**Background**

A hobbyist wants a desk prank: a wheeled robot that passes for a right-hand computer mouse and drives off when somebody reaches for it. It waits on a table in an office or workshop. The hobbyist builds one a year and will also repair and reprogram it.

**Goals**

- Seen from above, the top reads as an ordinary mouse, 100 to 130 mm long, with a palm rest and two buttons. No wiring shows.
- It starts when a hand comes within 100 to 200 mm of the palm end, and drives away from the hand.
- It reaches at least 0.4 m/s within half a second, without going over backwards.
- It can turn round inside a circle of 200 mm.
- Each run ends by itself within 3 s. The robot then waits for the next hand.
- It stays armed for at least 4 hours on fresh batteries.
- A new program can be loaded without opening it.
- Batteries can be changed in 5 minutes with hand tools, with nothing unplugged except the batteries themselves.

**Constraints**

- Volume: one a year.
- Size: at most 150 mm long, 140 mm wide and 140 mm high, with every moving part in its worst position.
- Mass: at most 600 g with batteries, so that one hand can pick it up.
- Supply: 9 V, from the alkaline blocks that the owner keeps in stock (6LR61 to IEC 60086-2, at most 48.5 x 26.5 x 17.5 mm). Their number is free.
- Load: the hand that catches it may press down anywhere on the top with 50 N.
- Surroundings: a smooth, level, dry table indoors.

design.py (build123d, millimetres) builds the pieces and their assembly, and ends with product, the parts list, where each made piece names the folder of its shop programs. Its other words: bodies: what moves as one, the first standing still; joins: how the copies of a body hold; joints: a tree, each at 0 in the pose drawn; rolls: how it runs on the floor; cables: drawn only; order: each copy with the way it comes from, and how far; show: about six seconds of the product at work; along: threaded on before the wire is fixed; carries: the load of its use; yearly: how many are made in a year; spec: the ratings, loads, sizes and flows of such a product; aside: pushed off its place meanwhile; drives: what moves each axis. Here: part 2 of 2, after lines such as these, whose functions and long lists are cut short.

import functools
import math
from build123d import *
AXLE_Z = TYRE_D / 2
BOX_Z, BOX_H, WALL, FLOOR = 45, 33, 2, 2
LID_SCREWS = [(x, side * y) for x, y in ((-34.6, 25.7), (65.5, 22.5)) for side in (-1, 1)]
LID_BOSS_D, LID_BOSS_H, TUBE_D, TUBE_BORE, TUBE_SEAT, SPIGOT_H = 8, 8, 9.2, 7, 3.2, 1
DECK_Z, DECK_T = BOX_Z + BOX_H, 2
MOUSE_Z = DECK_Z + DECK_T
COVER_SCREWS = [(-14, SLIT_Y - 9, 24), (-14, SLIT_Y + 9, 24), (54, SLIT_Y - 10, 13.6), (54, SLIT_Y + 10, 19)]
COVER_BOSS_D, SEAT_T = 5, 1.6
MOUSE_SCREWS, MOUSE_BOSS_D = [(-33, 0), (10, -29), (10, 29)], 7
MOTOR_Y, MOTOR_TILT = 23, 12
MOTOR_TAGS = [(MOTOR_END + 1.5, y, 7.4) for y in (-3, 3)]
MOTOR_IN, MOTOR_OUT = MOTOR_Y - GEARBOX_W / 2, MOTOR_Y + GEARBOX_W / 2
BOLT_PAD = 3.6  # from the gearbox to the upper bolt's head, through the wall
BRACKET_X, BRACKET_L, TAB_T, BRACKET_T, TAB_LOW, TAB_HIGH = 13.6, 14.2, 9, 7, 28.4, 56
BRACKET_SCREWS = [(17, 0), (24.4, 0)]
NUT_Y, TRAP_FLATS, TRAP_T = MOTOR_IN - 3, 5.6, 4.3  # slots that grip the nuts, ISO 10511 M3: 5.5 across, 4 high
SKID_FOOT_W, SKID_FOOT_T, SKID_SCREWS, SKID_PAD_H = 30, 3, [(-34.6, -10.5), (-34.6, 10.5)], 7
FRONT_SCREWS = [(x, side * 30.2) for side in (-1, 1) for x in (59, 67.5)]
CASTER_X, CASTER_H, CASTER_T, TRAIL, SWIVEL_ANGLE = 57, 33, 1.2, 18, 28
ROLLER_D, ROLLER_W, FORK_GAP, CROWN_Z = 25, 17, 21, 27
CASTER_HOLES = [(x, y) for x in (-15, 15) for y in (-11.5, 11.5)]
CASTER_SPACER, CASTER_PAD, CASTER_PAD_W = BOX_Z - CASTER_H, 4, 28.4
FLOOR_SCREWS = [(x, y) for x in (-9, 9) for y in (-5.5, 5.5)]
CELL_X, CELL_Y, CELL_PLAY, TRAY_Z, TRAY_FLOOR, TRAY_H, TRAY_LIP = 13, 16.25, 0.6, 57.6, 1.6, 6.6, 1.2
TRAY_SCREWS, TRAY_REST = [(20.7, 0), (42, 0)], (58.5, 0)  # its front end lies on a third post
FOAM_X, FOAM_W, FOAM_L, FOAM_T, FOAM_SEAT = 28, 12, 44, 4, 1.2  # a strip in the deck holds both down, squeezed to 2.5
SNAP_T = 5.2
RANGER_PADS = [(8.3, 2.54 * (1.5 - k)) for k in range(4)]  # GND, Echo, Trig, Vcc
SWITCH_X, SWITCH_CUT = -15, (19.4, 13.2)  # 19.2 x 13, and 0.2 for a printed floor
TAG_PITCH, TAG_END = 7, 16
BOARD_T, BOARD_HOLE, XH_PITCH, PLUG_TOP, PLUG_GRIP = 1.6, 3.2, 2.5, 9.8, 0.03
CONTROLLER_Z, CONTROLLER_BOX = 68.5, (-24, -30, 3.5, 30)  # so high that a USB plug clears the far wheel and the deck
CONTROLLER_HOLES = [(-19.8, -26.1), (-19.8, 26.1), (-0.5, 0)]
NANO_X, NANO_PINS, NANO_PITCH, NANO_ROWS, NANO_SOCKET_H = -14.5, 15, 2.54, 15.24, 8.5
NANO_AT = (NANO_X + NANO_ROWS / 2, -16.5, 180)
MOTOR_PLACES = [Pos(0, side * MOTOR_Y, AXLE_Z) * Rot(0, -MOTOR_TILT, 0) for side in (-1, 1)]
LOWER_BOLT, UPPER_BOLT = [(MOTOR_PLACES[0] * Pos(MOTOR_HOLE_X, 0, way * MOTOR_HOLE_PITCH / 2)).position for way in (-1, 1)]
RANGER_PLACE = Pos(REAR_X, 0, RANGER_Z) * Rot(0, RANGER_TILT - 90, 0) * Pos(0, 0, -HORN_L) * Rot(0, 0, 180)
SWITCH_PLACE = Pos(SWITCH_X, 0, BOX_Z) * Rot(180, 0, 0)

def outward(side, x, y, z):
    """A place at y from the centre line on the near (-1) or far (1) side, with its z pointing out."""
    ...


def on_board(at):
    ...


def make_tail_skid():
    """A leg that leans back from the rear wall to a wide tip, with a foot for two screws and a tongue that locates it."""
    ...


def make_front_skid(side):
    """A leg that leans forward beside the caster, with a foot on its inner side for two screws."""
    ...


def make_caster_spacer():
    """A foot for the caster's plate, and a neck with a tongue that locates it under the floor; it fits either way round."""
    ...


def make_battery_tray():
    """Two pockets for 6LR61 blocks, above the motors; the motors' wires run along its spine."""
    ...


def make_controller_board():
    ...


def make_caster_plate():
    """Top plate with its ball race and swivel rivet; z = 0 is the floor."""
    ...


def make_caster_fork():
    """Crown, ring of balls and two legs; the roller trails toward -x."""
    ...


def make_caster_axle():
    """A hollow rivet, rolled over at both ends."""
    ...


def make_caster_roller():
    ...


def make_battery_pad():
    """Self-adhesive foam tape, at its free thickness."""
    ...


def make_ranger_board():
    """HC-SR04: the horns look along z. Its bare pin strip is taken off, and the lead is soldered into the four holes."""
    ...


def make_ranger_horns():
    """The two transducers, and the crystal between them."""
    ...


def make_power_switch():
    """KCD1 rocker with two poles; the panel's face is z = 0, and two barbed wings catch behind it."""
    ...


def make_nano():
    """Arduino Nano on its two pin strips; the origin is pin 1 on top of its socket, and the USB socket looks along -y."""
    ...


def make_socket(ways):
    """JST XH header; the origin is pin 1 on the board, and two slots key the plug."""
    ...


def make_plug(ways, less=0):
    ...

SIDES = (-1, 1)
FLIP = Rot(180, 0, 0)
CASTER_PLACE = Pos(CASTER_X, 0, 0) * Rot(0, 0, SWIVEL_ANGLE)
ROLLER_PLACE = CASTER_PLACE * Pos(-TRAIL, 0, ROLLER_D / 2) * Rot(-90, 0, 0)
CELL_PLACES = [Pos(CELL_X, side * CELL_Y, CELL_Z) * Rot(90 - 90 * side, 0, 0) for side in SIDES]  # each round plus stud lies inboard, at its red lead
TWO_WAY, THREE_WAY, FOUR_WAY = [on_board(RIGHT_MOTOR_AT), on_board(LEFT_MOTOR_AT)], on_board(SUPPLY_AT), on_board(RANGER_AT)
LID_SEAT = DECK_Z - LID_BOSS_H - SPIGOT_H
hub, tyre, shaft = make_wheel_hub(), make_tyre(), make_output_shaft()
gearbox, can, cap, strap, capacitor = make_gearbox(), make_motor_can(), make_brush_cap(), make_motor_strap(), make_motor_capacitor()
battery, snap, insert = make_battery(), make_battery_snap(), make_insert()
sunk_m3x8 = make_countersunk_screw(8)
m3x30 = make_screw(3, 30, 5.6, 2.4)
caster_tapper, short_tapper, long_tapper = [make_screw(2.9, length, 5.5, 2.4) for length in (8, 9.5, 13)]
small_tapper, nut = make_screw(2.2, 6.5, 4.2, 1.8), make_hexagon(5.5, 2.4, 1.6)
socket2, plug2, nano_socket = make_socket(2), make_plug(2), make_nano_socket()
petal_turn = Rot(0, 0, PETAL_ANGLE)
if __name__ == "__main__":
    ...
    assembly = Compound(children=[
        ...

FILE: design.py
        *[place * strap for place in MOTOR_PLACES],  # Motor strap
        *[place * capacitor for place in MOTOR_PLACES],  # Motor capacitor
        *[outward(side, 0, MOTOR_Y, AXLE_Z) * petal_turn * shaft for side in SIDES],  # Output shaft
        *[outward(side, p.X, y, p.Z) * m3x30 for side in SIDES for p, y in ((LOWER_BOLT, MOTOR_OUT), (UPPER_BOLT, MOTOR_OUT + BOLT_PAD))],  # Motor bolt
        *[outward(side, p.X, NUT_Y, p.Z) * FLIP * nut for side in SIDES for p in (LOWER_BOLT, UPPER_BOLT)],  # Motor nut
        *[Pos(x, y, BOX_Z - BRACKET_T) * FLIP * long_tapper for x, y in BRACKET_SCREWS],  # Bracket screw
        Pos(0, 0, BOX_Z) * make_tail_skid(),  # Tail skid-1
        Pos(0, 0, BOX_Z) * make_front_skid(-1),  # Right front skid-1
        Pos(0, 0, BOX_Z) * make_front_skid(1),  # Left front skid-1
        *[Pos(x, y, BOX_Z - SKID_FOOT_T) * FLIP * short_tapper for x, y in SKID_SCREWS + FRONT_SCREWS],  # Skid screw
        Pos(CASTER_X, 0, 0) * make_caster_plate(),  # Caster plate-1
        CASTER_PLACE * make_caster_fork(),  # Caster fork-1
        ROLLER_PLACE * make_caster_axle(),  # Caster axle-1
        ROLLER_PLACE * make_caster_roller(),  # Caster roller-1
        Pos(CASTER_X, 0, CASTER_H) * make_caster_spacer(),  # Caster spacer-1
        *[Pos(CASTER_X + x, y, CASTER_H - CASTER_T) * FLIP * caster_tapper for x, y in CASTER_HOLES],  # Caster screw
        *[Pos(CASTER_X + x, y, BOX_Z + CASTER_PAD) * long_tapper for x, y in FLOOR_SCREWS],  # Floor screw
        Pos(0, 0, TRAY_Z) * make_battery_tray(),  # Battery tray-1
        *[Pos(x, y, TRAY_Z + TRAY_H) * long_tapper for x, y in TRAY_SCREWS],  # Tray screw
        *[place * battery for place in CELL_PLACES],  # Battery
        *[place * snap for place in CELL_PLACES],  # Battery snap
        Pos(FOAM_X, 0, DECK_Z + FOAM_SEAT) * make_battery_pad(),  # Battery pad-1
        RANGER_PLACE * make_ranger_board(),  # Ranger board-1
        RANGER_PLACE * make_ranger_horns(),  # Ranger horns-1
        SWITCH_PLACE * make_power_switch(),  # Power switch-1
        Pos(0, 0, CONTROLLER_Z) * make_controller_board(),  # Controller board-1
        *[on_board(NANO_AT) * Pos(row, 0, 0) * nano_socket for row in (0, NANO_ROWS)],  # Nano socket
        on_board(NANO_AT) * Pos(0, 0, NANO_SOCKET_H) * make_nano(),  # Arduino Nano-1
        *[Pos(x, y, CONTROLLER_Z + BOARD_T) * short_tapper for x, y in CONTROLLER_HOLES],  # Controller screw
        *[place * socket2 for place in TWO_WAY],  # Two-way socket
        *[place * plug2 for place in TWO_WAY],  # Two-way plug
        THREE_WAY * make_socket(3),  # Three-way socket-1
        THREE_WAY * make_plug(3),  # Three-way plug-1
        FOUR_WAY * make_socket(4),  # Four-way socket-1
        FOUR_WAY * make_plug(4),  # Four-way plug-1
        *[Pos(x, y, MOUSE_Z + z - SEAT_T) * FLIP * small_tapper for x, y, z in COVER_SCREWS],  # Cover screw
        *[Pos(x, y, DECK_Z) * FLIP * short_tapper for x, y in MOUSE_SCREWS],  # Mouse screw
        *[Pos(x, y, LID_SEAT) * FLIP * insert for x, y in LID_SCREWS],  # Insert
        *[Pos(x, y, LID_SEAT - TUBE_SEAT) * FLIP * sunk_m3x8 for x, y in LID_SCREWS],  # Lid screw
    ])

# ---------------------------------------------------------------- wiring


def wire(colour, d, leaves, arrives, *points):
    """A wire on the chassis through points, with its directions at the two ends."""
    path = [Vector(p) for p in points]
    turns = [(b - a).normalized() + (c - b).normalized() for a, b, c in zip(path, path[1:], path[2:])]
    ways = [Vector(leaves), *turns, Vector(arrives)]
    listed = lambda v: [round(c, 2) for c in v]
    return {"d": d, "finish": f"{colour} plastic", "through": [["chassis", listed(p), listed(way.normalized())] for p, way in zip(path, ways)]}


def pin(plug, k):
    """Where wire k leaves a plug."""
    return (plug * Pos(k * XH_PITCH, 0, PLUG_TOP)).position


RISE, DROP, BACK = (0, 0, 1), (0, 0, -1), (-1, 0, 0)
DUCT_Y, DUCT_Z = 1.4, (69, 71)  # the motors' four wires lie between the batteries
SNAP_X, TAG_Y, TAG_Z = CELL_X - 0.3 - SNAP_T, TAG_PITCH / 2 + 0.4, BOX_Z + TAG_END - 2
GAP_X, ARCH_R = 5.5, 4.1  # wires rise between the board and the snaps, and arch over into their plugs


def motor_leads(side, place, plug):
    outer, inner = sorted([(place * Pos(x - 0.5, y, z + 1)).position for x, y, z in MOTOR_TAGS], key=lambda p: -abs(p.Y))
    near_pin, far_pin = sorted([pin(plug, 0), pin(plug, 1)], key=lambda p: abs(p.Y))
    y, (low, high) = side * DUCT_Y, DUCT_Z
    return [
        wire("red", 1.2, (0, -side, 0), DROP, inner, (49.6, side * 8, 54.2), (49.6, y, 60), (49.6, y, 64), (44.6, y, low), (30, y, low), (17, y, low),
             (10, y, low + 0.6), (5.6, y, 74.5), (5.4, side * 2, 79.6), (4.3, side * 2.9, 82.9), (1.8, side * 4.6, 84.2), (-0.7, side * 6.4, 82.9), near_pin),
        wire("black", 1.2, (0, -side, 0.6), DROP, outer, (51, side * 20, 58), (53.5, side * 8, 54.2), (53.5, y, 60), (53.5, y, 65), (47.5, y, high), (30, y, high), (18, y, high),
             (11.5, y, high + 0.6), (7.4, y, 75.5), (7, side * 2.8, 80.4), (5.6, side * 4.3, 84), (2.6, side * 6.4, 85.3), (-0.5, side * 8.7, 83.6), far_pin),
    ]


def over_the_edge(end):
    """Up past the board's front edge and over into a plug."""
    arch = [end + Vector(ARCH_R, 0, 0) + Vector(ARCH_R, 0, 0).rotate(Axis.Y, -angle) for angle in (0, 45, 90, 135)]
    return (GAP_X, end.Y, 69), (GAP_X + 0.6, end.Y, 75), *arch, end


def battery_to_switch(side):
    """With a bight under the board, so that the battery lifts 30 for its snap to be pulled."""
    bight = [(SNAP_X, 11, 63), (1, 11.5, 60.5), (-3, 16, 58.5), (-3.5, 23, 58), (-5, 26.5, 58), (-8.5, 28, 58), (-12, 26.5, 58), (-13.5, 23, 58), (-12, 13, 58.5), (SWITCH_X + TAG_PITCH / 2, TAG_Y, TAG_Z)]
    return wire("red", 1.3, BACK, (0, -side, 0), *[(x, side * y, z) for x, y, z in bight])


def supply_leads():
    """From the switch's two poles and the two negatives to the three-way plug; the negatives have the same slack."""
    motor, minus, logic = [pin(THREE_WAY, k) for k in range(3)]
    tag, twin = SWITCH_X - TAG_PITCH / 2, Vector(0, 0.65, 0)
    return [
        wire("orange", 1.3, (0, -1, 0), DROP, (tag, TAG_Y - 0.8, TAG_Z), (tag + 1.5, -1, 61.8), (-13, -8, 63), (-9, -17, 63), (-2, motor.Y, 63), (3, motor.Y, 64.4), *over_the_edge(motor)),
        wire("violet", 1.3, (0, -1, 0), DROP, (tag, -TAG_Y, TAG_Z), (tag + 1.5, -9, 57), (-11, -12, 55.5), (-3, -14, 55.5), (3.5, logic.Y, 59), (GAP_X, logic.Y, 64), *over_the_edge(logic)),
        wire("black", 1.3, BACK, DROP, (SNAP_X, -25.5, 64.5), (2, -27, 63), (-1.5, -27.5, 58.5), (-2, -25, 54.4), (1.2, -21.2, 53.6), (4.8, -19.3, 57.4), (GAP_X, minus.Y - twin.Y, 63), *over_the_edge(minus - twin)),
        wire("black", 1.3, BACK, DROP, (SNAP_X, 26, 65), (2.5, 26.5, 62), (2.5, 24, 56.5), (6.5, 17, 55), (8, 8, 57.5), (8.5, 0, 60), (8.5, -8, 58), (7.5, -14, 58.5), (GAP_X + 0.5, -17.5, 63), *over_the_edge(minus + twin)),
    ]


def ranger_wire(k, colour):
    """From pad k to way k + 1 of the four-way plug: GND, Echo, Trig, Vcc. Seen from the horns with the pads down, Vcc is on the left."""
    start, end = (RANGER_PLACE * Pos(*RANGER_PADS[k], -BOARD_T)).position, pin(FOUR_WAY, k)
    y = start.Y
    return wire(colour, 1, -RANGER_PLACE.z_axis.direction, DROP, start, (-25.6, y, 56.6), (-24.2, y + 0.5, 61.5), (-20, y + 2.5, 64.8), (-12, (y + end.Y) / 2, 65), (-4, end.Y - 0.8, 64.8), (1.8, end.Y, 65.2), *over_the_edge(end))


# ---------------------------------------------------------------- product

GEARMOTOR, CASTER, RANGER = "TT gear motor 48:1 with steel output shaft, 3 to 6 V, 0.2 A, 1.3 A stalled", "swivel castor 25 mm", "HC-SR04 ultrasonic ranger 5 V 15 mA"
WHEEL = "push-on wheel 75 x 15 for TT gear motors, with its rubber tyre"
BLACK, SATIN = "#1d1f23 plastic", "#17181b paint"


def copies(name, *numbers):
    return [f"{name}-{n}" for n in numbers]


def connector(kind, ways):
    return {"bought": f"JST XH {kind}, {ways} ways, 3 A", "material": "PA6", "finish": "white plastic", "grams": 0.1 * ways}


def motor_steps(n, side):
    return [
        {"put": [f"{part}-{n}" for part in ("Gearbox", "Motor can", "Brush cap", "Motor strap", "Output shaft")], "from": DROP, "travel": 30},
        {"put": [f"Motor capacitor-{n}"], "from": RISE, "travel": 30},
        {"put": copies("Motor bolt", 2 * n - 1, 2 * n), "from": [0, side, 0], "travel": 36},
    ]


PLUGS = [*copies("Two-way plug", 1, 2), "Three-way plug-1", "Four-way plug-1"]
SOCKETS = [*copies("Nano socket", 1, 2), *[plug.replace("plug", "socket") for plug in PLUGS]]

product = {
    "name": "Runaway computer-mouse robot",
    "yearly": 1,
    "pieces": {
        "Chassis box": {"folder": "chassis_box", "material": "PETG", "finish": BLACK},
        "Deck": {"folder": "deck", "material": "PETG", "finish": BLACK},
        "Mouse body": {"folder": "mouse_body", "material": "PA12", "finish": SATIN},
        "Top cover": {"folder": "top_cover", "material": "PA12", "finish": SATIN},
        "Top button": {"folder": "top_button", "material": "PA12", "finish": SATIN},
        "Motor bracket": {"folder": "motor_bracket", "material": "PETG", "finish": BLACK},
        "Tail skid": {"folder": "tail_skid", "material": "PETG", "finish": BLACK},
        "Right front skid": {"folder": "right_front_skid", "material": "PETG", "finish": BLACK},
        "Left front skid": {"folder": "left_front_skid", "material": "PETG", "finish": BLACK},
        "Caster spacer": {"folder": "caster_spacer", "material": "PETG", "finish": BLACK},
        "Battery tray": {"folder": "battery_tray", "material": "PETG", "finish": BLACK},
        "Controller board": {"folder": "controller_board", "material": "FR4", "finish": "green plastic"},
        "Wheel hub": {"bought": WHEEL, "material": "ABS", "finish": "#f7d600 plastic", "grams": 11},
        "Tyre": {"bought": WHEEL, "material": "rubber NR", "finish": "black rubber", "grams": 29},
        "Gearbox": {"bought": GEARMOTOR, "material": "ABS", "finish": "#f0c814 plastic", "grams": 11},
        "Motor can": {"bought": GEARMOTOR, "material": "steel", "finish": "zinc steel", "grams": 16},
        "Brush cap": {"bought": GEARMOTOR, "material": "PA6", "finish": "black plastic", "grams": 1.5},
        "Motor strap": {"bought": GEARMOTOR, "material": "PVC", "finish": "clear", "grams": 0.4},
        "Output shaft": {"bought": GEARMOTOR, "material": "steel", "finish": "zinc steel", "grams": 5.9},
        "Motor capacitor": {"bought": "ceramic capacitor 100 nF 50 V", "material": "ceramic", "finish": "#c87a2c plastic", "grams": 0.2},
        "Caster plate": {"bought": CASTER, "material": "steel", "finish": "zinc steel", "grams": 13},
        "Caster fork": {"bought": CASTER, "material": "steel", "finish": "zinc steel", "grams": 13},
        "Caster axle": {"bought": CASTER, "material": "steel", "finish": "zinc steel", "grams": 1},
        "Caster roller": {"bought": CASTER, "material": "PA6", "finish": "white plastic", "grams": 6},
        "Battery": {"bought": "9 V alkaline battery 6LR61, 550 mAh", "material": "steel", "finish": "#26272b paint", "grams": 46},
        "Battery snap": {"bought": "9 V battery snap connector with leads", "material": "PVC", "finish": "black plastic", "grams": 2},
        "Battery pad": {"bought": "self-adhesive soft foam tape 12 x 4, 44 long", "material": "foam", "finish": "grey foam", "grams": 0.1},
        "Ranger board": {"bought": RANGER, "material": "FR4", "finish": "#1c58a8 plastic", "grams": 4},
        "Ranger horns": {"bought": RANGER, "material": "aluminium", "finish": "aluminium", "grams": 4.5},
        "Power switch": {"bought": "rocker switch KCD1, two poles, 6 A", "material": "PA6", "finish": "black plastic", "grams": 4.5},
        "Arduino Nano": {"bought": "Arduino Nano controller module 5 V", "material": "FR4", "finish": "#1c58a8 plastic", "grams": 7},
        "Nano socket": {"bought": "socket strip 2.54 mm, 15 ways", "material": "PA6", "finish": "black plastic", "grams": 1.1},
        "Two-way socket": connector("header", 2),
        "Two-way plug": connector("plug", 2),
        "Three-way socket": connector("header", 3),
        "Three-way plug": connector("plug", 3),
        "Four-way socket": connector("header", 4),
        "Four-way plug": connector("plug", 4),
        "Motor bolt": {"bought": "ISO7045 M3x30"},
        "Motor nut": {"bought": "ISO10511 M3"},  # run up snug, 0.12 N m: the bolts work in shear
        "Bracket screw": {"bought": "TAPPING 2.9x13"},
        "Skid screw": {"bought": "TAPPING 2.9x9.5"},
        "Caster screw": {"bought": "TAPPING 2.9x8"},
        "Floor screw": {"bought": "TAPPING 2.9x13"},
        "Tray screw": {"bought": "TAPPING 2.9x13"},
        "Controller screw": {"bought": "TAPPING 2.9x9.5"},
        "Cover screw": {"bought": "TAPPING 2.2x6.5"},
        "Mouse screw": {"bought": "TAPPING 2.9x9.5"},
        "Insert": {"bought": "INSERT M3x5"},
        "Lid screw": {"bought": "ISO10642 M3x8"},
    },
    "bodies": {
        "chassis": ["Chassis box-1"],
        "right wheel": ["Output shaft-1", "Wheel hub-1", "Tyre-1"],
        "left wheel": ["Output shaft-2", "Wheel hub-2", "Tyre-2"],
        "caster fork": ["Caster fork-1", "Caster axle-1"],
        "caster roller": ["Caster roller-1"],
    },
    "joins": [
        *[[f"Wheel hub-{n}", f"Output shaft-{n}", "press"] for n in (1, 2)],
        *[[f"Motor capacitor-{n}", f"Brush cap-{n}", "solder"] for n in (1, 2)],
        *[[f"Battery snap-{n}", f"Battery-{n}", "press"] for n in (1, 2)],  # sprung press studs
        ["Battery pad-1", "Deck-1", "glue"],  # by its own adhesive
        *[[f"Insert-{n}", "Deck-1", "press"] for n in (1, 2, 3, 4)],  # knurled, and melted in with a hot iron
        ["Ranger horns-1", "Chassis box-1", "glue"],  # hot-melt, which lets go when warmed
        ["Power switch-1", "Chassis box-1", "snap"],
        *[[part, "Controller board-1", "solder"] for part in SOCKETS],
        # The Nano and the plugs hold by their sockets' sprung contacts
        *[["Arduino Nano-1", f"Nano socket-{n}", "press"] for n in (1, 2)],
        *[[plug, plug.replace("plug", "socket"), "press"] for plug in PLUGS],
    ],
    "joints": [
        {"name": "right wheel", "type": "hinge", "on": "chassis", "moves": "right wheel", "at": [0, -MOTOR_Y, AXLE_Z], "axis": [0, 1, 0]},
        {"name": "left wheel", "type": "hinge", "on": "chassis", "moves": "left wheel", "at": [0, MOTOR_Y, AXLE_Z], "axis": [0, 1, 0]},
        {"name": "caster swivel", "type": "hinge", "on": "chassis", "moves": "caster fork", "at": [CASTER_X, 0, CROWN_Z], "axis": [0, 0, 1]},
        {"name": "caster roller", "type": "hinge", "on": "caster fork", "moves": "caster roller", "at": list(ROLLER_PLACE.position), "axis": list(ROLLER_PLACE.z_axis.direction)},
    ],
    # The gearmotor at 6 V: 200 rpm and 0.2 A free, 0.08 N m and 1.3 A stalled, 30% of that torque for good. The bridge's limit of 0.74 A sets the peak
    "drives": [{"joint": f"{side} wheel", "by": [f"Gearbox-{n}", f"Output shaft-{n}"], "rated": 0.024, "peak": 0.039, "speed": 1200} for n, side in ((1, "right"), (2, "left"))],
    "rolls": {"along": [1, 0, 0], "wheels": [["right wheel", "Tyre-1"], ["left wheel", "Tyre-2"], ["caster roller", "Caster roller-1"]]},
    # Motor rail: far battery, 9 V; switch pole 1; J1 pin 1; 1.1 A resettable fuse; a MOSFET against a reversed battery; the DRV8833.
    #   It takes 0.3 A running, 0.8 A with both motors stalled, 1 A at the rated torque, and 1.5 A for a moment at most.
    #   Bridge B: J2, red and black pair, right motor. Bridge A: J3, left motor. The chip makes its own logic supply, and works down to 2.7 V.
    #   Two 0.27 ohm shunts make it chop each motor's current at 0.74 A. The Nano reads them on A0 and A2, and the rail on A7:
    #   it holds the motors' mean voltage to 6 V, ramps them over 0.3 s, ends a run after 2 s or 0.5 s of stall, and then rests for 3 s.
    # Logic rail: near battery, 9 V, 45 mA; switch pole 2; J1 pin 3; 0.2 A resettable fuse; reverse diode; the Nano's VIN. Both negatives share J1 pin 2.
    #   The Nano's 5 V, 15 mA, feeds the ranger by J4 and four wires; trigger on D12, echo on D11.
    # Supply, motors and ranger have keyed plugs of three, two and four ways, so none fits another kind's socket. No wire goes to the lid.
    # Stop: the switch breaks both plus leads, and a pull-down keeps the bridges asleep during reset. No brakes, encoders or fans.
    "cables": [
        *motor_leads(-1, MOTOR_PLACES[0], TWO_WAY[0]),
        *motor_leads(1, MOTOR_PLACES[1], TWO_WAY[1]),
        *[battery_to_switch(side) for side in SIDES],
        *supply_leads(),
        *[ranger_wire(k, colour) for k, colour in enumerate(("black", "green", "yellow", "red"))],
    ],
    "order": [
        {"put": ["Chassis box-1"]},
        # The box lies upside down for the work under its floor, so each gearbox rests in its ledge while it is bolted
        {"group": "bracket", "steps": [{"put": ["Motor bracket-1"]}, {"put": copies("Motor nut", 1, 2, 3, 4), "from": BACK, "travel": 15}]},
        {"put": ["@bracket"], "from": DROP, "travel": 20},
        {"put": copies("Bracket screw", 1, 2), "from": DROP, "travel": 30},
        *motor_steps(1, -1),
        *motor_steps(2, 1),
        {"put": ["Caster spacer-1"], "from": DROP, "travel": 20},
        {"put": copies("Floor screw", 1, 2, 3, 4), "from": RISE, "travel": 40},
        {"put": ["Caster plate-1", "Caster fork-1", "Caster axle-1", "Caster roller-1"], "from": DROP, "travel": 15},
        {"put": copies("Caster screw", 2, 3, 4), "from": DROP, "travel": 35},
        {"put": ["Caster screw-1"], "from": DROP, "travel": 35, "aside": {part: [-3, 21, 0] for part in ("Caster fork-1", "Caster axle-1", "Caster roller-1")}},
        {"put": ["Ranger board-1", "Ranger horns-1"], "path": [list(RANGER_PLACE.z_axis.direction * -6.2), [0, 0, 35]]},
        {"put": ["Power switch-1"], "from": DROP, "travel": 25},
        {"put": ["Tail skid-1"], "from": DROP, "travel": 10},
        {"put": copies("Skid screw", 1, 2), "from": DROP, "travel": 45},
        {"put": ["Right front skid-1", "Left front skid-1"], "from": DROP, "travel": 10},
        {"put": copies("Skid screw", 3, 4, 5, 6), "from": DROP, "travel": 45},
        {"put": ["Battery tray-1"], "from": RISE, "travel": 30},
        {"put": copies("Tray screw", 1, 2), "from": RISE, "travel": 30},
        {"group": "controller", "steps": [{"put": ["Controller board-1"]}, {"put": SOCKETS, "from": RISE, "travel": 15}]},
        {"put": ["@controller"], "from": RISE, "travel": 20},
        {"put": copies("Controller screw", 1, 2, 3), "from": RISE, "travel": 25},
        {"put": PLUGS, "from": RISE, "travel": 15},
        {"put": ["Arduino Nano-1"], "from": RISE, "travel": 15},
        *[step for n in (1, 2) for step in (
            {"group": f"battery {n}", "steps": [{"put": [f"Battery-{n}"]}, {"put": [f"Battery snap-{n}"], "from": BACK, "travel": 10}]},
            {"put": [f"@battery {n}"], "from": RISE, "travel": 30},
        )],
        {"group": "mouse", "steps": [
            {"put": ["Mouse body-1"]},
            {"put": ["Top button-1"], "from": RISE, "travel": 15},
            {"put": ["Top cover-1"], "from": RISE, "travel": 45},
            {"put": copies("Cover screw", 1, 2, 3, 4), "from": DROP, "travel": 30},
        ]},
        {"group": "lid", "steps": [
            {"put": ["Deck-1"]},
            {"put": copies("Insert", 1, 2, 3, 4), "from": DROP, "travel": 10},
            {"put": ["Battery pad-1"], "from": DROP, "travel": 10},
            {"put": ["@mouse"], "from": RISE, "travel": 30},
            {"put": copies("Mouse screw", 1, 2, 3), "from": DROP, "travel": 20},
        ]},
        # To change the batteries: four screws from below, and the lid lifts right off
        {"put": ["@lid"], "from": RISE, "travel": 25},
        {"put": copies("Lid screw", 1, 2, 3, 4), "from": DROP, "travel": 45},
        *[{"put": [f"Wheel hub-{n}", f"Tyre-{n}"], "from": [0, side, 0], "travel": 20} for n, side in enumerate(SIDES, 1)],
    ],
    "carries": [{"on": ["Top cover-1"], "newtons": 50}],  # the hand that catches it
    "show": [
        {"move": {"roll": 40, "caster swivel": -SWIVEL_ANGLE}, "seconds": 0.7},
        {"move": {"roll": 260}, "seconds": 1.4},
        {"move": {"roll": 200, "caster swivel": 180 - SWIVEL_ANGLE}, "seconds": 1.2},
        {"move": {"roll": -50}, "seconds": 1.6},
        {"move": {"roll": 0, "caster swivel": 0}, "seconds": 1.1},
    ],
    "spec": {"grams": 510, "size": [144, 123, 122], "volts": 9},
}
